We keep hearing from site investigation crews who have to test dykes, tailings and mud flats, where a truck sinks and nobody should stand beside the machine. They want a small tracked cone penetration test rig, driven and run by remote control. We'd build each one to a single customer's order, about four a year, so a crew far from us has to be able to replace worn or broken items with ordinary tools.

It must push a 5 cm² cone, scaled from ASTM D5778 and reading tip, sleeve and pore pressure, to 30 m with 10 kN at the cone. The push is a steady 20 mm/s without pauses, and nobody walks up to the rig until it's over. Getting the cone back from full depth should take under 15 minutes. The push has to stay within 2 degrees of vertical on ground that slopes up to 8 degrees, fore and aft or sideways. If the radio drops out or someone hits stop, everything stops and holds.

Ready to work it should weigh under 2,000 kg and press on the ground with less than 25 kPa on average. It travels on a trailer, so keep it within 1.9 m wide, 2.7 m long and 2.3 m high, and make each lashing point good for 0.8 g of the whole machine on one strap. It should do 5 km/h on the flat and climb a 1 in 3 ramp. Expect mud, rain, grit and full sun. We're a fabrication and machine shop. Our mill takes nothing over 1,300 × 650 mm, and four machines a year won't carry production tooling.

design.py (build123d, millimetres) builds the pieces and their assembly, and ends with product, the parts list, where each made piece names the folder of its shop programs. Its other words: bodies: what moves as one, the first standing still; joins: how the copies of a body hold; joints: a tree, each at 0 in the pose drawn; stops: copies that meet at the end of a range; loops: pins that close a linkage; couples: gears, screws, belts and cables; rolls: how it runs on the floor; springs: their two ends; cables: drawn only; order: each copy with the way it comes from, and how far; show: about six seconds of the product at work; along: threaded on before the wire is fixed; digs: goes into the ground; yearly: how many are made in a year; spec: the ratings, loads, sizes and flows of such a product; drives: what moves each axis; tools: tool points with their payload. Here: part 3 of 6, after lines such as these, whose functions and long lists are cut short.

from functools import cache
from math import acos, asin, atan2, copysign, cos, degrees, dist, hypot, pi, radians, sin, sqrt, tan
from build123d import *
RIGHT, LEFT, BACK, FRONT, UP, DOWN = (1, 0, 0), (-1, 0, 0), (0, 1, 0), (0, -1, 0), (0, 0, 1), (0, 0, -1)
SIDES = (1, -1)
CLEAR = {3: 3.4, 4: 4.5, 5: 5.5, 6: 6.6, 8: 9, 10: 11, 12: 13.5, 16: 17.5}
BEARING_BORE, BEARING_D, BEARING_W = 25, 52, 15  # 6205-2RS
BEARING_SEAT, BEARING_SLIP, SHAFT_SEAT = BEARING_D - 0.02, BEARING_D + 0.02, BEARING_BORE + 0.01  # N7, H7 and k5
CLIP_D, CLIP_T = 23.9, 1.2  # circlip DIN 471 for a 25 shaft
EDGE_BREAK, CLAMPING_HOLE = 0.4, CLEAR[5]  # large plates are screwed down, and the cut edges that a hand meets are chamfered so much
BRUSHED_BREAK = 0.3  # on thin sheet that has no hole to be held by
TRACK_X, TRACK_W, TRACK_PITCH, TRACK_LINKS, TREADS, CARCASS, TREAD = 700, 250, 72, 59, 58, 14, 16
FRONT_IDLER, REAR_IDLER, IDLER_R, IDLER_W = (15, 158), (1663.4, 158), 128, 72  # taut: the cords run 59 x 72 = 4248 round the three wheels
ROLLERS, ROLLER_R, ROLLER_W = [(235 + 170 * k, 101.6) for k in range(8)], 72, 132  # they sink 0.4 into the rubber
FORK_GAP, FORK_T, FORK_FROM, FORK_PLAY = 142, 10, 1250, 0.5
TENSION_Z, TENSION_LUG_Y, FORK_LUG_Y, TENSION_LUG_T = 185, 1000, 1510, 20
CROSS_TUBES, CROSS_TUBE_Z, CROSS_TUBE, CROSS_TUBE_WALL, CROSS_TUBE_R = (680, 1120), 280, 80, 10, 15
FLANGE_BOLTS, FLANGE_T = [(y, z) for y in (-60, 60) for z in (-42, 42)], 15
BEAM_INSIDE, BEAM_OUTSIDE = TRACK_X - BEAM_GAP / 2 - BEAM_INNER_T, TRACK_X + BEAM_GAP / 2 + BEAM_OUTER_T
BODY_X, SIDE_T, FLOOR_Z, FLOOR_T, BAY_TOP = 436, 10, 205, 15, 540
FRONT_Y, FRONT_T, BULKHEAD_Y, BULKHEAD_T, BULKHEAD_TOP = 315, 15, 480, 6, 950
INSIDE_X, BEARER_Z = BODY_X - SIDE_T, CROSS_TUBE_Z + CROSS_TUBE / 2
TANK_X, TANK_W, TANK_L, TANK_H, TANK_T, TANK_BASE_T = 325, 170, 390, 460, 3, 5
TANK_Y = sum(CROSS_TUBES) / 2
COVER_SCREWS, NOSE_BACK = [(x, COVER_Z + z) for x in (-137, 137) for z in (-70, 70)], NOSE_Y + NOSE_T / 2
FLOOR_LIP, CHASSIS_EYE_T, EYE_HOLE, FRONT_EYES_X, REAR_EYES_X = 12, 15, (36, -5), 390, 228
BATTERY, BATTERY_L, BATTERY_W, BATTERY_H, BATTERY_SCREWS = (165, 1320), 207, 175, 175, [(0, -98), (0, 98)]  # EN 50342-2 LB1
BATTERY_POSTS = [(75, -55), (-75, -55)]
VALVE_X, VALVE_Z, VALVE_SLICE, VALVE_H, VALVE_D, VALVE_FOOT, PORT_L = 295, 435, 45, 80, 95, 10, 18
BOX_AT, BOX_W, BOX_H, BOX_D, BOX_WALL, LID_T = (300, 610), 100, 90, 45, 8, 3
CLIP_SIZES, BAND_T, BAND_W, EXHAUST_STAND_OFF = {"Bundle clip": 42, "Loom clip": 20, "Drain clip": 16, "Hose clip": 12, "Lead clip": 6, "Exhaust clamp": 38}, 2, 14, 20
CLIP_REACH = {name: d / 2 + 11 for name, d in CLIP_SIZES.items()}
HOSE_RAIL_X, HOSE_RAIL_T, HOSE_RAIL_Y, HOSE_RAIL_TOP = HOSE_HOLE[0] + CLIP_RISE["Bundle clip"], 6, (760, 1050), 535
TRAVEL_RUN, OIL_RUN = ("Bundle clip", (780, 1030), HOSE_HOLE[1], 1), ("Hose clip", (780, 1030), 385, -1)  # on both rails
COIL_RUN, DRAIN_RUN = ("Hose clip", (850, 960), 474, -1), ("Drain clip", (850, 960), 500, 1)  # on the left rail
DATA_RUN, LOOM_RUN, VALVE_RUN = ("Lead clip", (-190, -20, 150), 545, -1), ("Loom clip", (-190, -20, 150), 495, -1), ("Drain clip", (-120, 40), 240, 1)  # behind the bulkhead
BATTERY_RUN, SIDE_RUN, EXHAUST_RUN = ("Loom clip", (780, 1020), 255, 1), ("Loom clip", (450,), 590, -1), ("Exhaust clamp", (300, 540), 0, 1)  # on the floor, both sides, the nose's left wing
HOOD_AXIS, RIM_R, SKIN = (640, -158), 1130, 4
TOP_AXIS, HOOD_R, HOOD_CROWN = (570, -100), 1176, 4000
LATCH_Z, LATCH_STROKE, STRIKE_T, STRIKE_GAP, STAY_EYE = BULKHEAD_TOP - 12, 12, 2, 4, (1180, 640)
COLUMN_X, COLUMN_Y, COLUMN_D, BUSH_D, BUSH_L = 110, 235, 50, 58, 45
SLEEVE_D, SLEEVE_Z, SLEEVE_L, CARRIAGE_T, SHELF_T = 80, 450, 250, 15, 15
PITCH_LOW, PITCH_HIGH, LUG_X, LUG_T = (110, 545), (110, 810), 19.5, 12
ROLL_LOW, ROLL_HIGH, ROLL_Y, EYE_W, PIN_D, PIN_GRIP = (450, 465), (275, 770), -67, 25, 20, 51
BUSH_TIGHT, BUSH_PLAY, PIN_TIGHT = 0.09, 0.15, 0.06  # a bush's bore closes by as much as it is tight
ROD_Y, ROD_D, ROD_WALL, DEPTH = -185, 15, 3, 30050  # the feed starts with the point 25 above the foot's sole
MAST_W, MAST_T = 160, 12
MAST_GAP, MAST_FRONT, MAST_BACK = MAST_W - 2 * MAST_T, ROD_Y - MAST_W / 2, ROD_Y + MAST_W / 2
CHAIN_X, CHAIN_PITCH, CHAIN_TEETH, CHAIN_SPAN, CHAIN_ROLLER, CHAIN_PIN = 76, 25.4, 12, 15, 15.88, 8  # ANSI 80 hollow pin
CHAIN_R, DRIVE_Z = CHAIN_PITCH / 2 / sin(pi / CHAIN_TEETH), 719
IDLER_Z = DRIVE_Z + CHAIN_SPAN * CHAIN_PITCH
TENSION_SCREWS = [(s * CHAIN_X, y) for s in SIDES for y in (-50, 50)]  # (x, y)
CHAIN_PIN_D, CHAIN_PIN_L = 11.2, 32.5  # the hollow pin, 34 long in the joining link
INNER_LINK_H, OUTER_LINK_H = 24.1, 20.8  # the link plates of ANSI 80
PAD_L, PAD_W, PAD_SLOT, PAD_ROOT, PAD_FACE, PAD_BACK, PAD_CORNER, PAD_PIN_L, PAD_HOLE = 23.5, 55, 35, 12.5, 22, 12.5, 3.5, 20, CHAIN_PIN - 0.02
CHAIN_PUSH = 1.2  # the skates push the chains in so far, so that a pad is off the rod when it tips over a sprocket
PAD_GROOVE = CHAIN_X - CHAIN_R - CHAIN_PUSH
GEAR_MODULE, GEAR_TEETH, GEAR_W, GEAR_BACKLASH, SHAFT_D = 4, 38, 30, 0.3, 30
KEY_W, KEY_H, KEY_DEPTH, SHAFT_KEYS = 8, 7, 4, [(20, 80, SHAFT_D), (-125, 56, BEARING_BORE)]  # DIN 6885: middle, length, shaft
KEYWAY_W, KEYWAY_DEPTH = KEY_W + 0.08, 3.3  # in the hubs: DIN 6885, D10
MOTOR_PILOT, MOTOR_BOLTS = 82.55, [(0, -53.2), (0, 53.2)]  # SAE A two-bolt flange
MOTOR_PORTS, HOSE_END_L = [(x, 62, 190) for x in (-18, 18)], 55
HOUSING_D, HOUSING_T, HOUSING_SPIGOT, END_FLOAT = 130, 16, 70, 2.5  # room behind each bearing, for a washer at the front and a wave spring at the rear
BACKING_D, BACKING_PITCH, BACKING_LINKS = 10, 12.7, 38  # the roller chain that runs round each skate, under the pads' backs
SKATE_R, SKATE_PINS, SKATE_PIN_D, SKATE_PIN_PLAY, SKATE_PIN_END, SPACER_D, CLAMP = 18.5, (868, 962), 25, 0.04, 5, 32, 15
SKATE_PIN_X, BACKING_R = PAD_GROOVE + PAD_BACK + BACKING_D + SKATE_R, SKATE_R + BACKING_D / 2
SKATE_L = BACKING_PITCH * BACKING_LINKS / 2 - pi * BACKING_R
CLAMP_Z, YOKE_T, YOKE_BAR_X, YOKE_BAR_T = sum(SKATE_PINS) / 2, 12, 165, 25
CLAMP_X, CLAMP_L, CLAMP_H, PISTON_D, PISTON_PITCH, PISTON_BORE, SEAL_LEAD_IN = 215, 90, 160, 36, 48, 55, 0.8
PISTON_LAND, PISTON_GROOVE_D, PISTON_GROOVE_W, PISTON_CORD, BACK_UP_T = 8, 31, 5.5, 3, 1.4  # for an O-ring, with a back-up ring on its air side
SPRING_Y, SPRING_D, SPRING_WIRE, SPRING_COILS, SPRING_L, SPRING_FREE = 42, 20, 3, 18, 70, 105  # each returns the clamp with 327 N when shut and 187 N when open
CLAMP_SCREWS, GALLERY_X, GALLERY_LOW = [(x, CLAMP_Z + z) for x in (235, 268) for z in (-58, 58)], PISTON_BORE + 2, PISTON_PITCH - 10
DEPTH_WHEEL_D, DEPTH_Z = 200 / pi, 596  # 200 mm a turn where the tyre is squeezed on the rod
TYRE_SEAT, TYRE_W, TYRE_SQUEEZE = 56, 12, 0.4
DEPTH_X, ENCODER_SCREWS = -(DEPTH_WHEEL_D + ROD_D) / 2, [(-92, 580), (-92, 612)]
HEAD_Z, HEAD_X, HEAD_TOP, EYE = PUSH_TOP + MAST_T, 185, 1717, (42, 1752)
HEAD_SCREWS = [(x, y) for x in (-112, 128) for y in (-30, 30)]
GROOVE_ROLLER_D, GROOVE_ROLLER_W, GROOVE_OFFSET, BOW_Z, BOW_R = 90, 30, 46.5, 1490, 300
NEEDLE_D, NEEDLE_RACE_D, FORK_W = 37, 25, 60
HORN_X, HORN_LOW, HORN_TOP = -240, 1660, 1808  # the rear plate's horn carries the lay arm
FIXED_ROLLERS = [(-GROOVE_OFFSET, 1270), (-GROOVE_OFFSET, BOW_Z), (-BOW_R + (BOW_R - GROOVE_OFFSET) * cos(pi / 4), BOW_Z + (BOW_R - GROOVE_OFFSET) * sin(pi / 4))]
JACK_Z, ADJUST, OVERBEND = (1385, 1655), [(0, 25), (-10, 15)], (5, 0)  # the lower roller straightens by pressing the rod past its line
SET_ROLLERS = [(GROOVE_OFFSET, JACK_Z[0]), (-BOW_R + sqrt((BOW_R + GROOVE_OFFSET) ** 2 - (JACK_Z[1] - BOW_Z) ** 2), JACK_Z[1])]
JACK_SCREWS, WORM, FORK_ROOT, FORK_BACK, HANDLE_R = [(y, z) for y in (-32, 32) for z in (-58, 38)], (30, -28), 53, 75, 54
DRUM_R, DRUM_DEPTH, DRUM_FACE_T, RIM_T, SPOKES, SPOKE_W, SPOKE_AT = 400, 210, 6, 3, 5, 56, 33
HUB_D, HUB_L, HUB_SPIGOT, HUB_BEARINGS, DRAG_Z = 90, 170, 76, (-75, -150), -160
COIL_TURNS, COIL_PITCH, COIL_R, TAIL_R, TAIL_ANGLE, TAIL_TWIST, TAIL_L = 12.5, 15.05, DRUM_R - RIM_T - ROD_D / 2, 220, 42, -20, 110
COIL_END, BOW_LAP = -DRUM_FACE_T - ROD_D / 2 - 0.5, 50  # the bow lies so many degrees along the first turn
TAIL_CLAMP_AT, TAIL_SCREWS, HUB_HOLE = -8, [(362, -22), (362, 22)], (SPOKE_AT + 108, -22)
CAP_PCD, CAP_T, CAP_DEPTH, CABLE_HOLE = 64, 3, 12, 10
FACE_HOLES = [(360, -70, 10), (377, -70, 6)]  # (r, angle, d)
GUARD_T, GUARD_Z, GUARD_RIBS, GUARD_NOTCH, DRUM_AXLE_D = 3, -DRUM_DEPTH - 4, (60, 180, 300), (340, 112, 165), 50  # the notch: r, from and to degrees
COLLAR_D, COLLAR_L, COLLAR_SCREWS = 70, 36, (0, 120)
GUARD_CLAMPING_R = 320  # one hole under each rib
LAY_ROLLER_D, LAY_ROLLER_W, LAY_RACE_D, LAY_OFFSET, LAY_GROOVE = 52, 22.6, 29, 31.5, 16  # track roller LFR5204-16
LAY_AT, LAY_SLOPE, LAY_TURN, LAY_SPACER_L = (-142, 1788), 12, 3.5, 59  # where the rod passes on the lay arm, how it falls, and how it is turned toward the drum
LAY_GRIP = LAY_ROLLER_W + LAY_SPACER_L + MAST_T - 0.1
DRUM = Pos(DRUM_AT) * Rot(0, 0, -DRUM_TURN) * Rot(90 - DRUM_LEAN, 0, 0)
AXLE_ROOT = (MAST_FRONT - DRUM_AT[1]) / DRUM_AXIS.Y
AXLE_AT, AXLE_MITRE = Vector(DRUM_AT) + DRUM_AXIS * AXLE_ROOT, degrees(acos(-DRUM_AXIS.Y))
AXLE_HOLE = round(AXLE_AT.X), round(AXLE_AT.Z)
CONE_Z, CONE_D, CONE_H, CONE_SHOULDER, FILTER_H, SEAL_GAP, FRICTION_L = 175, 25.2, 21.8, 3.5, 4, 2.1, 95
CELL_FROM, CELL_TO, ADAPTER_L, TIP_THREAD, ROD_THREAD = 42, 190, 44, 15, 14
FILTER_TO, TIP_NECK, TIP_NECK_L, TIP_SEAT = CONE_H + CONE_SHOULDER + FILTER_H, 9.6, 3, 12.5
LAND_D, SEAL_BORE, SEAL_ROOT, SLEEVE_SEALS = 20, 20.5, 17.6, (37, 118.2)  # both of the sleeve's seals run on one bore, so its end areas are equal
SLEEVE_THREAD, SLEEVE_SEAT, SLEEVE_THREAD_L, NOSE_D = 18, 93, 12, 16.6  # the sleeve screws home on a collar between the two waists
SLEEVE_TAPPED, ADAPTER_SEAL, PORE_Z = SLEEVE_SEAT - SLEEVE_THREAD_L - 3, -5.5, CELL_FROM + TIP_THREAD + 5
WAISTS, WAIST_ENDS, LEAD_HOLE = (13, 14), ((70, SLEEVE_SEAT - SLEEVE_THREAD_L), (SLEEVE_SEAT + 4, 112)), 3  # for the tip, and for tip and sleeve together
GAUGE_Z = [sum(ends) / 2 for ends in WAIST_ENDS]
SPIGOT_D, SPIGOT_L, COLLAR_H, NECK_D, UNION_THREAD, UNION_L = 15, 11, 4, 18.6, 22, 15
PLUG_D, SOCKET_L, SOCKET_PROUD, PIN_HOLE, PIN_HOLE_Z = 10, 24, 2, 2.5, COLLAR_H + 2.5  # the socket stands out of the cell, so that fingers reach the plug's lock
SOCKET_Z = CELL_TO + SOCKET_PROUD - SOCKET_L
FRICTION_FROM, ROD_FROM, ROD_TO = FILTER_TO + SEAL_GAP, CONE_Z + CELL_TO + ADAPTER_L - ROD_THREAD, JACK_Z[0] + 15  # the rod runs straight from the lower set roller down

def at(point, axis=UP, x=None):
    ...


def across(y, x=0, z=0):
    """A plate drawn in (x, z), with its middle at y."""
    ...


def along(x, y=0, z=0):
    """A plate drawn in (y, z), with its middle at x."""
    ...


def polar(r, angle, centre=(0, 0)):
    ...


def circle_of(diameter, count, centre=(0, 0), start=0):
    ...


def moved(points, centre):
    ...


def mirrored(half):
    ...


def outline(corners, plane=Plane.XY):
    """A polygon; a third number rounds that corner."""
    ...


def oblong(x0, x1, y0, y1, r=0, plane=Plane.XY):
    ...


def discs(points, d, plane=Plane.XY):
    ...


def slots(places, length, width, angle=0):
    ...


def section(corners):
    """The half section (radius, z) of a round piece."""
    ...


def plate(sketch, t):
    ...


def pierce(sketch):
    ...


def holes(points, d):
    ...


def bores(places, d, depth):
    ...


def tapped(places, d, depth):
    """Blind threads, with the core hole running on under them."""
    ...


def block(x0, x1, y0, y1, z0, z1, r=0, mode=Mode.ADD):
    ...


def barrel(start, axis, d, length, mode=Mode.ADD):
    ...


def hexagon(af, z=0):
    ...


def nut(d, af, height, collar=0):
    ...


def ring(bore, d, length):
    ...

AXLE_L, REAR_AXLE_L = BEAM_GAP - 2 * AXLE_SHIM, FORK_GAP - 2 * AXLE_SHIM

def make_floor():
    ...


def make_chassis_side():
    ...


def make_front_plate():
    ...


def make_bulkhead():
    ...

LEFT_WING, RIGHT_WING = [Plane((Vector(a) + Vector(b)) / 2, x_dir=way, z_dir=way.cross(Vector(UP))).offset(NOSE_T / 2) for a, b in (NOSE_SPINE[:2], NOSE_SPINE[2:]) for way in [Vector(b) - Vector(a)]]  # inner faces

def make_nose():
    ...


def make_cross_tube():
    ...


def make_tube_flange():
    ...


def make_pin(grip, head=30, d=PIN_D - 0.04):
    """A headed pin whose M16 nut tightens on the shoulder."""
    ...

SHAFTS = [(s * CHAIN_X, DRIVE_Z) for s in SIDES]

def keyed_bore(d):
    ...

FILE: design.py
def chain_wheel():
    """The toothed disc of an ANSI 80 sprocket, with a roller seat on +x."""
    seats = circle_of(2 * CHAIN_R, CHAIN_TEETH)
    with BuildSketch() as sketch:
        Circle(CHAIN_R + 5)
        with Locations(*seats):
            Circle(CHAIN_ROLLER / 2 + 0.05, mode=Mode.SUBTRACT)
        with PolarLocations(CHAIN_R, CHAIN_TEETH):
            Polygon((0, -7.9), (8, -11.5), (8, 11.5), (0, 7.9), align=None, mode=Mode.SUBTRACT)
    return sketch.sketch


def make_drive_sprocket():
    with BuildPart() as part:
        plate(chain_wheel(), 14.6)
        Cylinder(28, 60)
        keyed_bore(SHAFT_D)
    return part.part


def make_idler_sprocket():
    with BuildPart() as part:
        plate(chain_wheel(), 14.6)
        Cylinder(28, 30)
        holes([(0, 0)], 30.1)
    return part.part


def make_idler_race():
    with BuildPart() as part:
        half = [(PIN_D / 2, -32), (17, -32), (17, -15.1), (15, -15.1)]
        revolve(section(half + [(r, -z) for r, z in reversed(half)]))
    return part.part


def make_tension_block():
    """z runs along the idler's pin."""
    with BuildPart() as part:
        Box(30, 70, MAST_GAP / 2 - 32, align=(Align.CENTER, Align.MIN, Align.CENTER))
        holes([(0, 18)], PIN_D + 0.2)
        tapped([at((0, 70, 0), BACK)], 8, 26)
    return part.part


def chain_joints():
    """Each pin of a chain about its drive sprocket: (x, z, the way that its pad faces)."""
    step, top = 360 // CHAIN_TEETH, CHAIN_SPAN * CHAIN_PITCH
    strand = lambda push: [(CHAIN_R + push * min(k, CHAIN_SPAN - k, 3) / 3, k * CHAIN_PITCH, 0) for k in range(CHAIN_SPAN)]
    over = [(*polar(CHAIN_R, a, (0, top)), a) for a in range(0, 180, step)]
    return strand(CHAIN_PUSH) + over + [(-x, top - z, a + 180) for x, z, a in strand(0) + over]


def links_between(joints):
    return [Location(((a[0] + b[0]) / 2, (a[1] + b[1]) / 2), degrees(atan2(b[1] - a[1], b[0] - a[0]))) for a, b in zip(joints, joints[1:] + joints[:1])]


def make_chain():
    joints = [j[:2] for j in chain_joints()]
    links = links_between(joints)
    with BuildPart() as part:
        plate(discs(joints, CHAIN_ROLLER), 24)
        plate(discs(joints, CHAIN_PIN_D), CHAIN_PIN_L)
        for s in SIDES:
            extrude(Pos(0, 0, 9.5 * s) * slots(links[::2], CHAIN_PITCH, INNER_LINK_H), 1.6, both=True)
            extrude(Pos(0, 0, 12.9 * s) * slots(links[1::2], CHAIN_PITCH, OUTER_LINK_H), 1.6, both=True)
        holes(joints, CHAIN_PIN)
    return part.part


def pad_slot():
    return oblong(-20, PAD_ROOT, -PAD_SLOT / 2, PAD_SLOT / 2, PAD_CORNER)


def pad_vee():
    """A 90 degree groove that wedges on the rod, with a flat root just clear of it."""
    apex, root, mouth = PAD_GROOVE - ROD_D / sqrt(2), PAD_GROOVE - ROD_D / 2 - 0.3, PAD_FACE + 12
    return outline([(x, s * (x - apex), PAD_CORNER) for x, s in ((root, 1), (root, -1), (mouth, -1), (mouth, 1))])


def make_pad():
    """It straddles the chain, with a dowel (z) in each end of a hollow pin; +x faces the rod, and its flat back runs on the backing rollers."""
    with BuildPart() as part:
        plate(outline([(PAD_FACE, -PAD_L / 2), (PAD_FACE, PAD_L / 2), (0, PAD_L / 2, 10), (-PAD_BACK, 9.3, 2), (-PAD_BACK, -9.3, 2), (0, -PAD_L / 2, 10)]), PAD_W)
        for cut in (pad_slot(), pad_vee()):
            extrude(Plane.XZ * cut, PAD_L, both=True, mode=Mode.SUBTRACT)
        holes([(0, 0)], PAD_HOLE)
    return part.part


def make_skate():
    """The race of a backing chain, as wide as the pads."""
    with BuildPart() as part:
        plate(slots([(0, 0)], SKATE_L, 2 * SKATE_R, 90), PAD_W)
        holes([(0, z - CLAMP_Z) for z in SKATE_PINS], SKATE_PIN_D)
    return part.part


def make_backing_chain():
    """Its rollers carry the clamp's force from the pads to the skate; its side plates straddle both."""
    race = slots([(0, 0)], SKATE_L, 2 * BACKING_R, 90).faces()[0].outer_wire()
    first = race.param_at_point((BACKING_R, 0, 0))
    joints = [tuple(race @ ((first + k / BACKING_LINKS) % 1))[:2] for k in range(BACKING_LINKS)]
    links, side = links_between(joints), PAD_W / 2 + 0.5
    with BuildPart() as part:
        plate(discs(joints, BACKING_D), 2 * side + 5)
        for s in SIDES:
            extrude(Pos(0, 0, s * (side + 0.75)) * slots(links[::2], BACKING_PITCH, 12), 0.75, both=True)
            extrude(Pos(0, 0, s * (side + 2.35)) * slots(links[1::2], BACKING_PITCH, 10.4), 0.75, both=True)
    return part.part


def ground_pin(d, lead_in=1):
    r, z = d / 2, MAST_W / 2
    with BuildPart() as part:
        revolve(section([(0, -z), (r - lead_in, -z), (r, lead_in - z), (r, z - lead_in), (r - lead_in, z), (0, z)]))
    return part.part


CLIP_Y = MAST_W / 2 + 0.8


def make_skate_pin():
    """It slips through plates, spacers and skate, and has a circlip outside each plate."""
    r, z, groove = (SKATE_PIN_D - SKATE_PIN_PLAY) / 2, MAST_W / 2 + SKATE_PIN_END, CLIP_Y + CLIP_T + 0.1
    half = [(0, -z), (r - 1, -z), (r, 1 - z), (r, -groove), (CLIP_D / 2, -groove), (CLIP_D / 2, -CLIP_Y), (r, -CLIP_Y)]
    with BuildPart() as part:
        revolve(section(half + [(r, -z) for r, z in reversed(half)]))
    return part.part


def make_skate_spacer():
    return ring(SKATE_PIN_D + 0.2, SPACER_D, (MAST_GAP - PAD_W) / 2 - 0.1)


def make_yoke_spacer():
    return ring(SKATE_PIN_D + 0.2, SPACER_D, (MAST_GAP - 1 - PAD_W) / 2 - YOKE_T - 0.1)


def make_yoke_plate():
    with BuildPart() as part:
        plate(outline([(40, -70, 15), (YOKE_BAR_X, -70), (YOKE_BAR_X, 70), (40, 70, 15)]), YOKE_T)
        holes([(SKATE_PIN_X, z - CLAMP_Z) for z in SKATE_PINS], SKATE_PIN_D)
    return part.part


def make_yoke_bar():
    with BuildPart() as part:
        plate(oblong(0.5 - MAST_GAP / 2, MAST_GAP / 2 - 0.5, -75, 75), YOKE_BAR_T)
        holes([(0, k * PISTON_PITCH) for k in (-1, 0, 1)], CLEAR[8])
        holes([(s * SPRING_Y, 0) for s in SIDES], 13)
    return part.part


def make_clamp_block():
    """x runs from its open face to the oil port."""
    pistons = [(0, 0, k * PISTON_PITCH) for k in (-1, 0, 1)]
    with BuildPart() as part:
        block(0, CLAMP_L, -MAST_GAP / 2, MAST_GAP / 2, -CLAMP_H / 2, CLAMP_H / 2)
        bores([at(p, LEFT) for p in pistons], PISTON_D, PISTON_BORE)
        with Locations(*(at(p, RIGHT) for p in pistons)):
            Cone(PISTON_D / 2 + SEAL_LEAD_IN, PISTON_D / 2, SEAL_LEAD_IN / tan(radians(30)), align=(Align.CENTER, Align.CENTER, Align.MIN), mode=Mode.SUBTRACT)
        bores([at((GALLERY_X, 0, CLAMP_H / 2))], 10.5, CLAMP_H / 2 + GALLERY_LOW)
        with Locations(at((GALLERY_X, 0, -GALLERY_LOW), DOWN)):  # the drill's point
            Cone(5.25, 0, 5.25 / tan(radians(59)), align=(Align.CENTER, Align.CENTER, Align.MIN), mode=Mode.SUBTRACT)
        bores([at((GALLERY_X, 0, CLAMP_H / 2))], 12, 10)  # gauge
        bores([at((CLAMP_L, 0, 0), RIGHT)], 12, 14)  # port
        bores([at((CLAMP_L, 0, 0), RIGHT)], 10.5, CLAMP_L - PISTON_BORE + 1)
        tapped([at((x - CLAMP_X, s * MAST_GAP / 2, z - CLAMP_Z), (0, s, 0)) for x, z in CLAMP_SCREWS for s in SIDES], 12, 26)
        tapped([at((0, s * SPRING_Y, 0), LEFT) for s in SIDES], 10, 18)
    return part.part


def make_clamp_spring():
    return ring(SPRING_D - 2 * SPRING_WIRE, SPRING_D, SPRING_L)


PISTON_L = CLAMP_X + PISTON_BORE - CLAMP - YOKE_BAR_X - YOKE_BAR_T
PISTON_GROOVE_Z = PISTON_L - PISTON_LAND - PISTON_GROOVE_W


def make_piston():
    r, root, low, high = PISTON_D / 2 - 0.03, PISTON_GROOVE_D / 2, PISTON_GROOVE_Z, PISTON_L - PISTON_LAND
    with BuildPart() as part:
        revolve(section([(0, 0), (r - 1, 0), (r, 1), (r, low), (root, low), (root, high), (r, high), (r, PISTON_L - 1), (r - 1, PISTON_L), (0, PISTON_L)]))
        tapped([at((0, 0, 0), DOWN)], 8, 14)
    return part.part


def make_gauge():
    """A 63 mm gauge on a swivel tee, whose lower leg takes the clamp's hose; the dial faces -y."""
    with BuildPart() as part:
        barrel((0, 0, -9), UP, 12, 10)
        extrude(hexagon(17), 24)
        barrel((0, 0, 14), RIGHT, 10, 33)
        barrel((33, 8, 14), FRONT, 14, 110)
        barrel((33, -95, 26), DOWN, 11, 12)
        barrel((33, -95, 14), DOWN, 14, 130)
        barrel((33, -80, 54), FRONT, 63, 32)
        barrel((33, -110, 54), FRONT, 57, 3, Mode.SUBTRACT)
    return part.part


def make_port():
    with BuildPart() as part:
        extrude(hexagon(17), 7)
        revolve(section([(0, -11), (6, -11), (6, 0), (5.5, 7), (5.5, 18), (0, 18)]))
        holes([(0, 0)], 5)
    return part.part


def make_feed_motor():
    """Gearbox and orbital motor; z runs forward from the SAE A flange."""
    with BuildPart() as part:
        revolve(section([(20.05, -6), (MOTOR_PILOT / 2, -6), (MOTOR_PILOT / 2, 0), (40, 0), (40, 74), (55, 78), (55, 150), (50, 154), (50, 222), (46, 226), (0, 226), (0, 71.1),
                         (22.05, 71.1), (22.05, 65.9), (20.05, 65.9)]))
        extrude(outline(mirrored([(14, -68, 12), (52, 0, 60), (14, 68, 12)])), 14)
        barrel((0, 0, -1), UP, 40.1, 20, Mode.SUBTRACT)
        block(-32, 32, 30, 62, 165, 215, 5)  # ports and counterbalance valves
        bores([at(p, BACK) for p in MOTOR_PORTS], 16, 14)
        holes(MOTOR_BOLTS, CLEAR[12])
    return part.part


def make_hose_end():
    with BuildPart() as part:
        revolve(section([(4, -12), (8, -12), (8, 22), (10.5, 24), (10.5, HOSE_END_L - 2), (8, HOSE_END_L), (4, HOSE_END_L)]))
        extrude(hexagon(22), 8)
        extrude(hexagon(22, 10), 11)
        holes([(0, 0)], 8)
    return part.part


def make_feed_output():
    with BuildPart() as part:
        barrel((0, 0, -5), UP, 40, 76)
        barrel((0, 0, 66), UP, 44, 5)
        barrel((0, 0, -5), UP, SHAFT_SEAT + 0.02, 67, Mode.SUBTRACT)
        block(0, BEARING_BORE / 2 + KEYWAY_DEPTH, -KEY_W / 2, KEY_W / 2, -5, 62, mode=Mode.SUBTRACT)
    return part.part


def make_encoder():
    """Encoder on its sprung arm; z runs forward from the rear plate."""
    screws = moved(ENCODER_SCREWS, (-DEPTH_X, -DEPTH_Z))
    with BuildPart() as part:
        barrel((0, 0, 2), UP, 58, 44)
        block(screws[0][0] - 10, 0, -26, 26, 0, 16, 5)
        barrel((0, 0, 20), UP, 10.1, 30, Mode.SUBTRACT)
        bores([at((*p, 0), DOWN) for p in screws], 6, 12)
    return part.part


def make_encoder_shaft():
    with BuildPart() as part:
        barrel((0, 0, 20.1), UP, 10, MAST_GAP / 2 + 6 - 20.1)
    return part.part


def make_depth_wheel():
    r, z = TYRE_SEAT / 2, TYRE_W / 2
    with BuildPart() as part:
        revolve(section([(5, -z), (r - 0.5, -z), (r, 0.5 - z), (r, z), (r + 2, z), (r + 2, z + 2), (11, z + 2), (11, 18), (5, 18)]))
        barrel((0, 0, 12), LEFT, 4, 12, Mode.SUBTRACT)
    return part.part


def make_tilt_sensor():
    with BuildPart() as part:
        block(-34, 34, -20, 20, 0, 5, 5)
        block(-18, 18, -20, 20, 5, 26, 4)
        holes([(-25, 0), (25, 0)], CLEAR[6])
    return part.part


# Straightener head

def head_plate(left):
    x, z = EYE
    plate(outline([(HEAD_X, HEAD_Z), (HEAD_X, HEAD_TOP), (x + 32, HEAD_TOP, 8), (x + 18, z + 28, 16), (x - 18, z + 28, 16), (x - 32, HEAD_TOP, 8), *left, (-135, HEAD_Z)]), MAST_T)
    holes([EYE], 20)
    holes(FIXED_ROLLERS, PIN_D + 0.2)
    for (x, z), (near, far), more in zip(SET_ROLLERS, ADJUST, OVERBEND):
        pierce(slots([(x + (near - more + far) / 2, z)], far - near + more - 0.6, PIN_D + 0.6))


def make_front_head_plate():
    x, z = AXLE_HOLE
    with BuildPart() as part:
        head_plate([(-160, HEAD_TOP, 20), (-160, 1590, 30), (x - 50, z + 45, 40), (x - 50, z - 45, 40), (-135, 1320, 30)])
        holes([AXLE_HOLE], CABLE_HOLE)
        pierce(slots([(62, JACK_Z[1])], 34, MAST_T))  # shows where the upper fork stands
    return part.part


def make_rear_head_plate():
    with BuildPart() as part:
        head_plate([(-85, HEAD_TOP, 8), (-100, HORN_TOP, 25), (HORN_X, HORN_TOP, 5), (HORN_X, HORN_LOW, 5), (-135, 1560, 40)])
    return part.part


def make_head_base():
    with BuildPart() as part:
        plate(oblong(-150, HEAD_X + 12, -MAST_W / 2 - 26, MAST_W / 2 + 26, 10), MAST_T)
        holes([(0, 0)], 20)
        holes(HEAD_SCREWS, CLEAR[10])
        holes(TENSION_SCREWS, 16)
    return part.part


def make_head_side():
    with BuildPart() as part:
        plate(oblong(-MAST_GAP / 2, MAST_GAP / 2, HEAD_Z, HEAD_TOP), MAST_T)
        holes([(0, z) for z in JACK_Z], 26)
        holes([p for z in JACK_Z for p in moved(JACK_SCREWS, (0, z))], 8)
    return part.part


def make_head_lug():
    """A strip along the head's foot. Its eye is for a tag line when the head is lifted off, and takes no transport load."""
    with BuildPart() as part:
        plate(outline([(-125, HEAD_Z), (HEAD_X - 6, HEAD_Z), (HEAD_X - 6, HEAD_Z + 55, 8), (95, HEAD_Z + 55, 8), (95, HEAD_Z + 28, 6), (-125, HEAD_Z + 28, 8)]), MAST_T)
        holes([(152, HEAD_Z + 30)], 22)
    return part.part


def make_groove_roller():
    r, z = GROOVE_ROLLER_D / 2, GROOVE_ROLLER_W / 2
    with BuildPart() as part:
        half = [(NEEDLE_D / 2 - 0.01, 0.5 - z), (NEEDLE_D / 2 + 0.5, -z), (r - 1, -z), (r, 1 - z)]
        revolve(section(half + [(r, -z) for r, z in reversed(half)]))
        Torus(GROOVE_OFFSET + 0.2, ROD_D / 2 + 0.2, mode=Mode.SUBTRACT)
    return part.part


def make_mast_pin():
    return make_pin(MAST_W - 0.5)


def nosed_spacer(nose, length):
    """Its nose, at z = 0, bears on a bearing's inner ring only."""
    r = PIN_D / 2 + 0.1
    with BuildPart() as part:
        revolve(section([(r, 0), (nose / 2, 0), (nose / 2, 1), (SPACER_D / 2, 1), (SPACER_D / 2, length), (r, length)]))
    return part.part


def make_roller_spacer():
    return nosed_spacer(NEEDLE_RACE_D - 0.5, (MAST_GAP - GROOVE_ROLLER_W) / 2 - 0.2)


SLIDE_PIN_D, SLIDE_PIN_LAND = PIN_D - 0.02, (GROOVE_ROLLER_W / 2 + 1, FORK_W / 2)


def make_slide_pin():
    """It slips through the needle bearing, and is tight in the fork's rear cheek only."""
    start, end = SLIDE_PIN_LAND
    with BuildPart() as part:
        add(ground_pin(SLIDE_PIN_D))
        barrel((0, 0, start), UP, PIN_D + PIN_TIGHT, end - start)
    return part.part


def fork_slot():
    return oblong(-40, FORK_ROOT, -GROOVE_ROLLER_W / 2 - 0.3, GROOVE_ROLLER_W / 2 + 0.3, 7.5)


def make_roller_fork():
    """z runs along the roller's pin, x toward the jack."""
    with BuildPart() as part:
        block(-20, FORK_BACK, -20, 20, -FORK_W / 2, FORK_W / 2)
        extrude(Plane.XZ * fork_slot(), 20, both=True, mode=Mode.SUBTRACT)
        holes([(0, 0)], PIN_D)
        bores([at((FORK_BACK, 0, 0), RIGHT)], 12, FORK_BACK - FORK_ROOT)
    return part.part


def make_jack():
    """Worm screw jack; z runs outward from its foot."""
    with BuildPart() as part:
        block(-44, 44, -68, 48, 0, 10, 6)
        revolve(section([(0, 10), (36, 10), (36, 56), (30, 60), (30, 68), (17, 70), (17, 174), (15, 176), (0, 176)]))
        barrel((-55, WORM[1], WORM[0]), RIGHT, 42, 110)
        barrel((0, 0, 0), UP, 18.1, 170, Mode.SUBTRACT)
        barrel((-55, WORM[1], WORM[0]), RIGHT, 12.1, 110, Mode.SUBTRACT)
        barrel((-12, WORM[1], WORM[0]), RIGHT, 38, 24, Mode.SUBTRACT)
        holes(JACK_SCREWS, CLEAR[8])
    return part.part


def make_jack_screw():
    with BuildPart() as part:
        revolve(section([(0, -20), (6, -20), (6, 0), (9, 0), (9, 185), (0, 185)]))
    return part.part


def make_jack_worm():
    with BuildPart() as part:
        revolve(section([(0, -108), (6, -108), (6, -59), (8, -59), (8, -55.1), (6, -55.1), (6, -11.8), (18.9, -11.8), (18.9, 11.8), (6, 11.8), (6, 55.1), (8, 55.1), (8, 59), (6, 59), (6, 90), (0, 90)]))
        block(-6, 6, -6, -5, -108, -80, mode=Mode.SUBTRACT)  # a flat for the handwheel's screw
    return part.part


def make_handwheel():
    with BuildPart() as part:
        revolve(section([(6, 0), (16, 0), (16, 10), (62, 10), (65, 13), (65, 23), (62, 26), (46, 26), (40, 18), (6, 18)]))
        tapped([at((0, -HANDLE_R, 26))], 8, 11)
        barrel((0, 0, 5), BACK, 5, 17, Mode.SUBTRACT)
    return part.part


def make_handle():
    with BuildPart() as part:
        revolve(section([(0, -9), (4, -9), (4, 0), (7, 0), (7, 8), (10, 40), (10, 66), (7, 72), (0, 72)]))
    return part.part


# Drum and rod

def make_drum_face():
    with BuildPart() as part:
        plate(discs([(0, 0)], 2 * DRUM_R), DRUM_FACE_T)
        with BuildSketch() as windows:
            Circle(338)
            Circle(98, mode=Mode.SUBTRACT)
            with PolarLocations(DRUM_R / 2, SPOKES, SPOKE_AT):
                Rectangle(DRUM_R, SPOKE_W, mode=Mode.SUBTRACT)
            fillet(windows.vertices(), 16)
        extrude(amount=DRUM_FACE_T, both=True, mode=Mode.SUBTRACT)
        holes([(0, 0)], HUB_SPIGOT + 0.3)
        holes([polar(hypot(*p), TAIL_CLAMP_AT + degrees(atan2(p[1], p[0]))) for p in TAIL_SCREWS], CLEAR[6])
        for r, angle, d in FACE_HOLES:
            holes([polar(r, angle)], d)
    return part.part


def make_drum_rim():
    """Its free edge, at z = 0, is broken inside and out."""
    with BuildPart() as part:
        revolve(section([(DRUM_R - RIM_T, 0), (DRUM_R, 0), (DRUM_R, DRUM_DEPTH - DRUM_FACE_T), (DRUM_R - RIM_T, DRUM_DEPTH - DRUM_FACE_T)]))
        chamfer(part.edges().group_by(Axis.Z)[0], BRUSHED_BREAK)
    return part.part


def make_drum_rib():
    with BuildPart() as part:
        plate(outline([(HUB_D / 2, -DRUM_FACE_T), (230, -DRUM_FACE_T), (230, -DRUM_FACE_T - 8), (HUB_D / 2 + 14, -95, 10), (HUB_D / 2, -95)]), DRUM_FACE_T)
    return part.part


def make_drum_guard():
    """It stands still on the axle and shuts the drum's back, closer than the rod is thick; the rod enters by the notch."""
    r, start, end = GUARD_NOTCH
    with BuildPart() as part:
        plate(discs([(0, 0)], 2 * DRUM_R), GUARD_T)
        with BuildSketch() as openings:
            Circle(190)
            Circle(70, mode=Mode.SUBTRACT)
            with PolarLocations(DRUM_R / 2, len(GUARD_RIBS), GUARD_RIBS[0]):
                Rectangle(DRUM_R, 70, mode=Mode.SUBTRACT)
            with BuildLine():
                notch = CenterArc((0, 0), r, start, end - start)
                Polyline(notch @ 1, polar(2 * r, end), polar(2 * r, start), notch @ 0)
            make_face()
            fillet(openings.vertices(), 16)
        extrude(amount=GUARD_T, both=True, mode=Mode.SUBTRACT)
        holes([(0, 0)], DRUM_AXLE_D + 1)
        holes([polar(GUARD_CLAMPING_R, angle) for angle in GUARD_RIBS], CLAMPING_HOLE)
    return part.part


def make_guard_rib():
    with BuildPart() as part:
        plate(outline([(COLLAR_D / 2, GUARD_Z), (350, GUARD_Z), (350, GUARD_Z + 8), (70, GUARD_Z + COLLAR_L, 10), (COLLAR_D / 2, GUARD_Z + COLLAR_L)]), DRUM_FACE_T)
    return part.part


def make_guard_collar():
    """Two set screws hold the guard on the axle, so that it comes off for work on the rollers."""
    r, out = DRUM_AXLE_D / 2 + 0.15, COLLAR_D / 2
    with BuildPart() as part:
        revolve(section([(r + 0.5, 0), (out, 0), (out, COLLAR_L), (r + 0.5, COLLAR_L), (r, COLLAR_L - 0.5), (r, 0.5)]))
        for angle in COLLAR_SCREWS:
            barrel((0, 0, COLLAR_L / 2), (*polar(1, angle), 0), 8, COLLAR_D, Mode.SUBTRACT)
    return part.part


LAY_ROLLERS = [polar(s * LAY_OFFSET, 90 + LAY_SLOPE, LAY_AT) for s in SIDES]


def make_lay_arm():
    """It carries the two rollers that aim the rod through the guard's notch at the turn before; x runs from the horn's edge."""
    (x1, z1), (x2, z2) = LAY_ROLLERS
    with BuildPart() as part:
        plate(outline([(0, HORN_LOW + 10), (0, HORN_TOP - 38), (-70, HORN_TOP - 38, 40), (x1 + 22, z1 + 26, 24), (x1 - 30, z1 + 26, 24), (x2 - 24, z2 - 32, 24)]), MAST_T)
        holes(LAY_ROLLERS, PIN_D + 0.2)
    return part.part


def make_lay_roller():
    """The grooved outer ring of a track roller."""
    with BuildPart() as part:
        plate(discs([(0, 0)], LAY_ROLLER_D), LAY_ROLLER_W - 2)
        holes([(0, 0)], LAY_RACE_D + 0.2)
        Torus(LAY_OFFSET, LAY_GROOVE / 2, mode=Mode.SUBTRACT)
    return part.part


def make_lay_spacer():
    return nosed_spacer(LAY_RACE_D - 1, LAY_SPACER_L)


def make_lay_pin():
    return make_pin(LAY_GRIP, LAY_RACE_D - 2)


CAP_SCREWS, SPACER_L = circle_of(CAP_PCD, 3, start=90), HUB_BEARINGS[0] - HUB_BEARINGS[1] - BEARING_W


def make_drum_spacer():
    return ring(BEARING_BORE + 0.2, 32, SPACER_L)


def make_drum_hub():
    r, (front, rear) = BEARING_SEAT / 2, HUB_BEARINGS
    with BuildPart() as part:
        revolve(section([(r + 0.5, 0), (HUB_SPIGOT / 2, 0), (HUB_SPIGOT / 2, -DRUM_FACE_T), (HUB_D / 2, -DRUM_FACE_T), (HUB_D / 2, 1 - HUB_L), (HUB_D / 2 - 1, -HUB_L), (r + 0.5, -HUB_L), (r, 0.5 - HUB_L),
                         (r, rear + BEARING_W), (22.5, rear + BEARING_W), (22.5, front), (r, front), (r, -0.5)]))
        barrel((0, 0, DRAG_Z), FRONT, 10, HUB_D, Mode.SUBTRACT)
        barrel((0, 0, HUB_HOLE[1]), (*polar(1, HUB_HOLE[0]), 0), CABLE_HOLE, HUB_D, Mode.SUBTRACT)  # cone cable
        tapped([at((*p, 0)) for p in CAP_SCREWS], 6, 9)
    return part.part


def axle_section(end):
    r, (front, rear) = BEARING_BORE / 2 - 0.01, HUB_BEARINGS
    nose = front + BEARING_W
    return section([(6, nose + 16), (9.3, nose + 16), (10, nose + 15.3), (10, nose + 1.5), (9.2, nose + 1.5), (9.2, nose - 0.5), (r - 0.5, nose - 0.5), (r, nose - 1), (r, rear), (16, rear), (16, -HUB_L - 4), (DRUM_AXLE_D / 2, -HUB_L - 4), (DRUM_AXLE_D / 2, end), (5, end), (5, nose - 6), (6, nose - 6)])


def make_drum_axle():
    with BuildPart() as part:
        revolve(axle_section(AXLE_ROOT - 10))
        split(bisect_by=Plane((0, 0, AXLE_ROOT), z_dir=(-sin(radians(AXLE_MITRE)), 0, cos(radians(AXLE_MITRE)))))
    return part.part


def make_hub_cap():
    r, rim, hole = BEARING_D / 2 - 0.2, HUB_SPIGOT / 2, CABLE_HOLE / 2
    with BuildPart() as part:
        revolve(section([(0, CAP_T), (rim - 0.5, CAP_T), (rim, CAP_T - 0.5), (rim, 0), (r, 0), (r, 1 - CAP_DEPTH), (r - 1, -CAP_DEPTH), (hole, -CAP_DEPTH), (hole, -1.5), (0, -1.5)]))
        holes(CAP_SCREWS, CLEAR[6])
    return part.part


def make_drag_plunger():
    with BuildPart() as part:
        revolve(section([(0, 16), (3, 16), (3, 22), (5, 22), (5, HUB_D / 2 + 3), (0, HUB_D / 2 + 3)]))
        extrude(hexagon(5, HUB_D / 2 + 3), -4, mode=Mode.SUBTRACT)
    return part.part


def make_slip_ring():
    with BuildPart() as part:
        revolve(section([(0, -20), (5.95, -20), (5.95, 0), (8, 0), (8, 3), (3.1, 3), (3.1, -10), (0, -10)]))
    return part.part


def make_slip_rotor():
    with BuildPart() as part:
        revolve(section([(0, -9.9), (3, -9.9), (3, 28), (2.7, 28), (2.7, 42), (0, 42)]))
    return part.part


@cache
def coil_path():
    """The rod's centre line, from where it enters the drum to its tail; each half turn is an arc that climbs half a pitch."""
    start = COIL_END - (COIL_TURNS - 0.25) * COIL_PITCH
    half = Rot(0, degrees(asin(COIL_PITCH / 4 / COIL_R)), 0) * Edge.make_circle(COIL_R, start_angle=0, end_angle=180)
    path = [Pos(0, 0, start + k * COIL_PITCH / 2) * Rot(0, 0, 180 * (k + 1)) * half for k in range(round(2 * COIL_TURNS))]
    path[0], toward = path[0].trim(BOW_LAP / 180, 1), Vector(LEFT)
    for twist in (0, TAIL_TWIST):
        end, heading = path[-1] @ 1, path[-1] % 1
        toward = toward.rotate(Axis((0, 0, 0), heading), twist)
        path.append(Plane(end + toward * TAIL_R, x_dir=-toward, z_dir=heading.cross(toward)) * Edge.make_circle(TAIL_R, start_angle=0, end_angle=TAIL_ANGLE))
        toward = toward.rotate(Axis((0, 0, 0), heading.cross(toward)), TAIL_ANGLE)
    return path + [Edge.make_line(path[-1] @ 1, path[-1] @ 1 + (path[-1] % 1) * TAIL_L)]


def make_rod_coil():
    path = coil_path()
    with BuildPart() as part:
        with BuildSketch(Plane(path[0] @ 0, z_dir=path[0] % 0)):
            Circle(ROD_D / 2)
            Circle(ROD_D / 2 - ROD_WALL, mode=Mode.SUBTRACT)
        sweep(path=Wire(path), is_frenet=True)
    return part.part


def make_tail_clamp():
    """z = 0 lies on the back of the drum's face."""
    x = TAIL_SCREWS[0][0]
    with BuildPart() as part:
        block(x - 12, x + 13, -35, 35, -20, 0)
        bores([at((*p, 0)) for p in TAIL_SCREWS], 6, 20)
        barrel((x - 12, 0, COIL_END + DRUM_FACE_T), RIGHT, 8, 25, Mode.SUBTRACT)
    return part.part


def make_tail_plug():
    with BuildPart() as part:
        revolve(section([(ROD_D / 2, -20), (12.5, -20), (12.5, 0), (14, 0), (14, 60), (10, 64), (4, 125), (0, 125), (0, 0), (ROD_D / 2, 0)]))
    return part.part


def make_rod():
    """The straight length of the same tube, between the bow and the cone."""
    return ring(ROD_D - 2 * ROD_WALL, ROD_D, ROD_TO - ROD_FROM)


def seal_groove(r, root, z, width):
    return [(r, z - width / 2), (root, z - width / 2), (root, z + width / 2), (r, z + width / 2)]


def make_rod_adapter():
    """It screws on the threaded rod with sealant; z = 0 is the collar that the union nut draws onto the cell."""
    r, bore, thread = SPIGOT_D / 2 - 0.025, PLUG_D / 2 + 0.1, ADAPTER_L - ROD_THREAD - 2
    outside = [(r - 0.5, -SPIGOT_L), (r, 0.5 - SPIGOT_L), *seal_groove(r, 6.3, ADAPTER_SEAL, 2), (r, 0), (10.35, 0), (10.35, COLLAR_H), (NECK_D / 2, COLLAR_H), (NECK_D / 2, ADAPTER_L - 2), (8.3, ADAPTER_L)]
    inside = [(ROD_D / 2, ADAPTER_L), (ROD_D / 2, thread), (7, thread), (7, thread - 3), (bore, thread - 3), (bore, -SPIGOT_L)]
    with BuildPart() as part:
        revolve(section(outside + inside))
    return part.part

def make_union_nut():
    """It holds the cone on without turning it, so the cable isn't twisted; its tapered top rides into the guide's mouth."""
    r, bore, top = UNION_THREAD / 2, NECK_D / 2 + 0.1, COLLAR_H + 11
    with BuildPart() as part:
        revolve(section([(r, -UNION_L), (CONE_D / 2, -UNION_L), (CONE_D / 2, top - 6), (bore + 0.5, top), (bore, top), (bore, COLLAR_H), (r - 0.5, COLLAR_H), (r - 0.5, 1.5), (r, 1.5)]))
        barrel((-CONE_D, 0, PIN_HOLE_Z), RIGHT, PIN_HOLE, 2 * CONE_D, Mode.SUBTRACT)  # for a pin spanner
    return part.part


def make_load_cell():
    """A subtraction cell: the lower waist reads the tip, the upper one tip and sleeve. Each has a hole into the bore for its gauges' leads."""
    top, thread, relief = FRICTION_FROM + FRICTION_L + SEAL_GAP, CELL_FROM + TIP_THREAD + 2, CELL_TO - UNION_L - 1
    union, seat, nose, land, screw, neck = UNION_THREAD / 2, CELL_TO - SPIGOT_L - 2, NOSE_D / 2, LAND_D / 2, SLEEVE_THREAD / 2, CELL_FROM + TIP_NECK_L
    low, high = ([(d / 2, z) for z in ends] for d, ends in zip(WAISTS, WAIST_ENDS))
    outside = [(nose, CELL_FROM), (nose, low[0][1]), *low, (screw, low[1][1]), (screw, SLEEVE_SEAT - 2), (nose, SLEEVE_SEAT - 2), (nose, SLEEVE_SEAT), (land, SLEEVE_SEAT), (land, high[0][1]), *high, (land, high[1][1]),
               *seal_groove(land, SEAL_ROOT / 2, SLEEVE_SEALS[1], 2.4), (land, top), (CONE_D / 2, top), (CONE_D / 2, relief), (union - 0.7, relief), (union - 0.7, relief + 3), (union, relief + 3), (union, CELL_TO - 0.7), (union - 0.7, CELL_TO)]
    inside = [(SPIGOT_D / 2 + 0.5, CELL_TO), (SPIGOT_D / 2, CELL_TO - 1.5), (SPIGOT_D / 2, seat), (PLUG_D / 2, seat), (PLUG_D / 2, SOCKET_Z), (4, SOCKET_Z), (4, PORE_Z), (5.125, PORE_Z), (5.125, thread), (6, thread), (6, neck),
              (TIP_SEAT / 2, neck), (TIP_SEAT / 2, CELL_FROM + 0.5), (TIP_SEAT / 2 + 0.3, CELL_FROM)]
    with BuildPart() as part:
        revolve(section(outside + inside))
        for z in GAUGE_Z:
            barrel((0, 0, z), RIGHT, LEAD_HOLE, CONE_D, Mode.SUBTRACT)
    return part.part


def make_strain_gauge(waist):
    """Half a bridge on its foil, bonded round a third of the waist."""
    r = waist / 2 + 0.03
    with BuildPart() as part:
        revolve(section([(r, -4), (r + 0.3, -4), (r + 0.3, 4), (r, 4)]), revolution_arc=120)
    return part.part


def make_cone_socket():
    with BuildPart() as part:
        barrel((0, 0, 0), UP, PLUG_D - 0.06, SOCKET_L)
        bores([at((0, 0, SOCKET_L))], 8, 8)
    return part.part


def make_cone_plug():
    with BuildPart() as part:
        revolve(section([(0, -6), (4, -6), (4, 0), (PLUG_D / 2 - 0.1, 0), (PLUG_D / 2 - 0.1, 18), (3.2, 24), (0, 24)]))
    return part.part


def make_friction_sleeve():
    """The shoulder over its thread seats on the cell's collar, which sets both end gaps and takes the friction."""
    top, bore, r, start = FRICTION_FROM + FRICTION_L, SEAL_BORE / 2, SLEEVE_THREAD / 2, SLEEVE_TAPPED
    with BuildPart() as part:
        revolve(section([(bore + 0.65, FRICTION_FROM), (CONE_D / 2, FRICTION_FROM), (CONE_D / 2, top), (bore + 0.65, top), (bore, top - 1.5), (bore, SLEEVE_SEAT), (r, SLEEVE_SEAT), (r, start), (r - 0.5, start), (r - 0.5, start - 2),
                         (bore, start - 2), (bore, FRICTION_FROM + 1.5)]))
    return part.part


def make_cone_tip():
    """Its spigot carries the filter and the sleeve's lower seal; the seal on its neck keeps the pore water from the gauges."""
    shoulder, land, neck, end = CONE_H + CONE_SHOULDER, LAND_D / 2, CELL_FROM + TIP_NECK_L, CELL_FROM + TIP_THREAD
    with BuildPart() as part:
        revolve(section([(0, 0.4), (0.25, 0.4), (CONE_D / 2, CONE_H), (CONE_D / 2, shoulder), (land, shoulder), *seal_groove(land, SEAL_ROOT / 2, SLEEVE_SEALS[0], 2.4), (land, CELL_FROM - 0.5), (land - 0.5, CELL_FROM),
                         (TIP_NECK / 2, CELL_FROM), (TIP_NECK / 2, neck), (6, neck), (6, end - 1), (5, end), (0, end)]))
        bores([at((0, 0, end))], 3, end - shoulder)
        barrel((0, 0, shoulder + FILTER_H / 2), RIGHT, 2, LAND_D, Mode.SUBTRACT)  # pore water
    return part.part


def make_pore_sensor():
    with BuildPart() as part:
        barrel((0, 0, 0), UP, 7.9, 8)
    return part.part


# Where the copies go

def outward(s):
    return s, 0, 0


def on_face(points, y, way):
    """Places at the points (x, z) of a face that looks along y."""
    return [at((x, y, z), way, RIGHT) for x, z in points]


def on_side(points, x):
    """Places at the points (y, z) of a face at x, on both sides; a negative x looks inward."""
    return [at((s * abs(x), y, z), outward(s if x > 0 else -s), BACK) for s in SIDES for y, z in points]


def on_top(points, z, centre=(0, 0)):
    return [Pos(x, y, z) for x, y in moved(points, centre)]


def both_faces(points, half=MAST_W / 2):
    return on_face(points, ROD_Y - half, FRONT) + on_face(points, ROD_Y + half, BACK)


MAST_AT, CONE = (0, ROD_Y), Pos(0, ROD_Y, CONE_Z)
WHEELS = [(s * TRACK_X, *centre) for s in SIDES for centre in (*ROLLERS, FRONT_IDLER, REAR_IDLER)]
ADJUSTER_AT = on_face([(s * TRACK_X, TENSION_Z) for s in SIDES], TENSION_LUG_Y + TENSION_LUG_T / 2, BACK)
SHAFT_AT = [at((x, ROD_Y, z), BACK, key) for (x, z), key in zip(SHAFTS, (UP, RIGHT))]
CHAIN_AT = [at((s * CHAIN_X, ROD_Y, DRIVE_Z), (0, s, 0), outward(-s)) for s in SIDES]
PAD_AT = [chain * Location((x, z), angle) for chain in CHAIN_AT for x, z, angle in chain_joints()]
CHAIN_IDLERS = [(s * CHAIN_X, IDLER_Z) for s in SIDES]
SKATE_AT = [at((s * SKATE_PIN_X, ROD_Y, CLAMP_Z), (0, s, 0), outward(-s)) for s in SIDES]
PINS_AT = [(s * SKATE_PIN_X, z) for s in SIDES for z in SKATE_PINS]
MOTOR_AT = on_face(SHAFTS, MAST_FRONT - HOUSING_T, FRONT)
VALVE_AT = [at((s * VALVE_X, FRONT_Y, VALVE_Z), FRONT, outward(s)) for s in SIDES]
GROOVE_ROLLERS = FIXED_ROLLERS + SET_ROLLERS
WORMS = [(HEAD_X + WORM[0], z + WORM[1]) for z in JACK_Z]
HANDWHEEL_AT = on_face(WORMS, MAST_FRONT - 2, FRONT)
ROLL_WAY = Vector(ROLL_HIGH[0] - ROLL_LOW[0], 0, ROLL_HIGH[1] - ROLL_LOW[1]).normalized()
ROLL_AT, PITCH_AT = at((ROLL_HIGH[0], ROLL_Y, ROLL_HIGH[1]), ROLL_WAY, (ROLL_WAY.Z, 0, -ROLL_WAY.X)), at((0, *PITCH_HIGH), UP, BACK)
TANK_AT, BOX = [Pos(s * TANK_X, TANK_Y, BEARER_Z) for s in SIDES], across(BULKHEAD_Y, *BOX_AT)
TANK_TOP, BULKHEAD_BACK, LUG_OUT = TANK_BASE_T * 2 + TANK_H, BULKHEAD_Y + BULKHEAD_T, LUG_X + LUG_T / 2
SLEEVE_AT = [at((s * COLUMN_X, COLUMN_Y, SLEEVE_Z + SLEEVE_L / 2), UP, outward(s)) for s in SIDES]
PISTON_AT = [along(YOKE_BAR_X + YOKE_BAR_T, ROD_Y, CLAMP_Z + k * PISTON_PITCH) for k in (-1, 0, 1)]
SPRINGS = [(YOKE_BAR_X - SPRING_L, ROD_Y + s * SPRING_Y, CLAMP_Z) for s in SIDES]
STAY_PAD = Pos(0, *TOP_AXIS) * Rot(-27, 0, 0) * Pos(0, 0, HOOD_R - HOOD_CROWN) * Rot(0, -4.5, 0) * at((0, 0, HOOD_CROWN - SKIN - 0.1), DOWN, RIGHT)
STAY_FOOT, PLUS_POST = at((-INSIDE_X, *STAY_EYE), RIGHT, BACK), (*moved(BATTERY_POSTS, BATTERY)[0], FLOOR_Z + BATTERY_H)
CABLE_BUSHES = [at((AXLE_HOLE[0], MAST_FRONT + MAST_T, AXLE_HOLE[1]), BACK), DRUM * at((*polar(HUB_D / 2, HUB_HOLE[0]), HUB_HOLE[1]), (*polar(1, HUB_HOLE[0]), 0)), DRUM * at((0, 0, -CAP_DEPTH), DOWN)]
TAIL_CLAMP, TAIL = DRUM * Rot(0, 0, TAIL_CLAMP_AT) * Pos(0, 0, -DRUM_FACE_T), Plane(DRUM * at(coil_path()[-1] @ 1, coil_path()[-1] % 1))
LAY = Pos(HORN_X, MAST_BACK - MAST_T) * Rot(0, 0, LAY_TURN)  # the lay arm's front face
LAY_BACK, LAY_Y = Plane(LAY).y_dir, -LAY_SPACER_L - LAY_ROLLER_W / 2
AXLE_SHIMS = [place for points, length in ((ROLLERS + [FRONT_IDLER], AXLE_L), ([REAR_IDLER], REAR_AXLE_L)) for x in (TRACK_X + length / 2, length / 2 - TRACK_X) for place in on_side(points, x)]
EYES_AT = [at((s * x, y, FLOOR_Z), outward(way), (0, way, 0)) for x, y, way in ((FRONT_EYES_X, FRONT_Y - FLOOR_LIP, -1), (REAR_EYES_X, NOSE_BACK + FLOOR_LIP, 1)) for s in SIDES]

# The faces that carry clips: a point, the way along a run, the way of its level, and the normal
RAILS, SIDE_FACES = ([((s * x, 0, 0), *ways, outward(-s)) for s in SIDES] for x, ways in ((HOSE_RAIL_X, (BACK, UP)), (INSIDE_X, (UP, BACK))))
RUNS = [*((run, rail) for run in (TRAVEL_RUN, OIL_RUN) for rail in RAILS), (COIL_RUN, RAILS[1]), (DRAIN_RUN, RAILS[1]), *((SIDE_RUN, side) for side in SIDE_FACES), (BATTERY_RUN, ((0, 0, FLOOR_Z), BACK, RIGHT, UP)),
        *((run, ((0, BULKHEAD_BACK, 0), RIGHT, UP, BACK)) for run in (DATA_RUN, LOOM_RUN, VALVE_RUN)), (EXHAUST_RUN, (LEFT_WING.origin, UP, LEFT_WING.x_dir, LEFT_WING.z_dir))]
CLIPS_AT = {name: [at(Vector(point) + Vector(way) * u + Vector(over) * level, normal, Vector(over) * side) for (clip, places, level, side), (point, way, over, normal) in RUNS if clip == name for u in places] for name in CLIP_SIZES}
CLIP_SCREWS = [place * Pos(CLIP_REACH[name], 0, BAND_T) for name, places in CLIPS_AT.items() for place in places]


def on_lay_arm(y, way):
    return [LAY * place for place in on_face(LAY_ROLLERS, y, way)]


def copies(shape, places):
    return [place * shape for place in places]


if __name__ == "__main__":
    inner_ring, outer_ring, locknut = ring(BEARING_BORE, 33.6, BEARING_W), ring(34.1, BEARING_D, BEARING_W), nut(16, 24, 14.8, 4.8)
    bearings = both_faces(SHAFTS, MAST_GAP / 2) + [DRUM * Pos(0, 0, z) for z in HUB_BEARINGS]
    washer, fork_out = ring(13, 24, 2.5), FORK_GAP / 2 + FORK_T
    keepers, gauges = (BEAM_OUTSIDE, TRACK_X + fork_out), [[CONE * Pos(0, 0, z) * Rot(0, 0, turn) for turn in (30, 210)] for z in GAUGE_Z]
    assembly = Compound(children=[
        *copies(make_floor(), [Pos(0, 0, FLOOR_Z - FLOOR_T / 2)]),  # Floor
        *copies(make_chassis_side(), [along(s * (BODY_X - SIDE_T / 2)) for s in SIDES]),  # Chassis side
        across(FRONT_Y + FRONT_T / 2) * make_front_plate(),  # Front plate-1
        across(BULKHEAD_Y + BULKHEAD_T / 2) * make_bulkhead(),  # Bulkhead-1
        Pos(0, 0, FLOOR_Z) * make_nose(),  # Nose-1
        *copies(make_cross_tube(), [Pos(0, y, CROSS_TUBE_Z) for y in CROSS_TUBES]),  # Cross tube
        *copies(make_tube_flange(), on_side([(y, CROSS_TUBE_Z) for y in CROSS_TUBES], BEAM_INSIDE - FLANGE_T / 2)),  # Tube flange
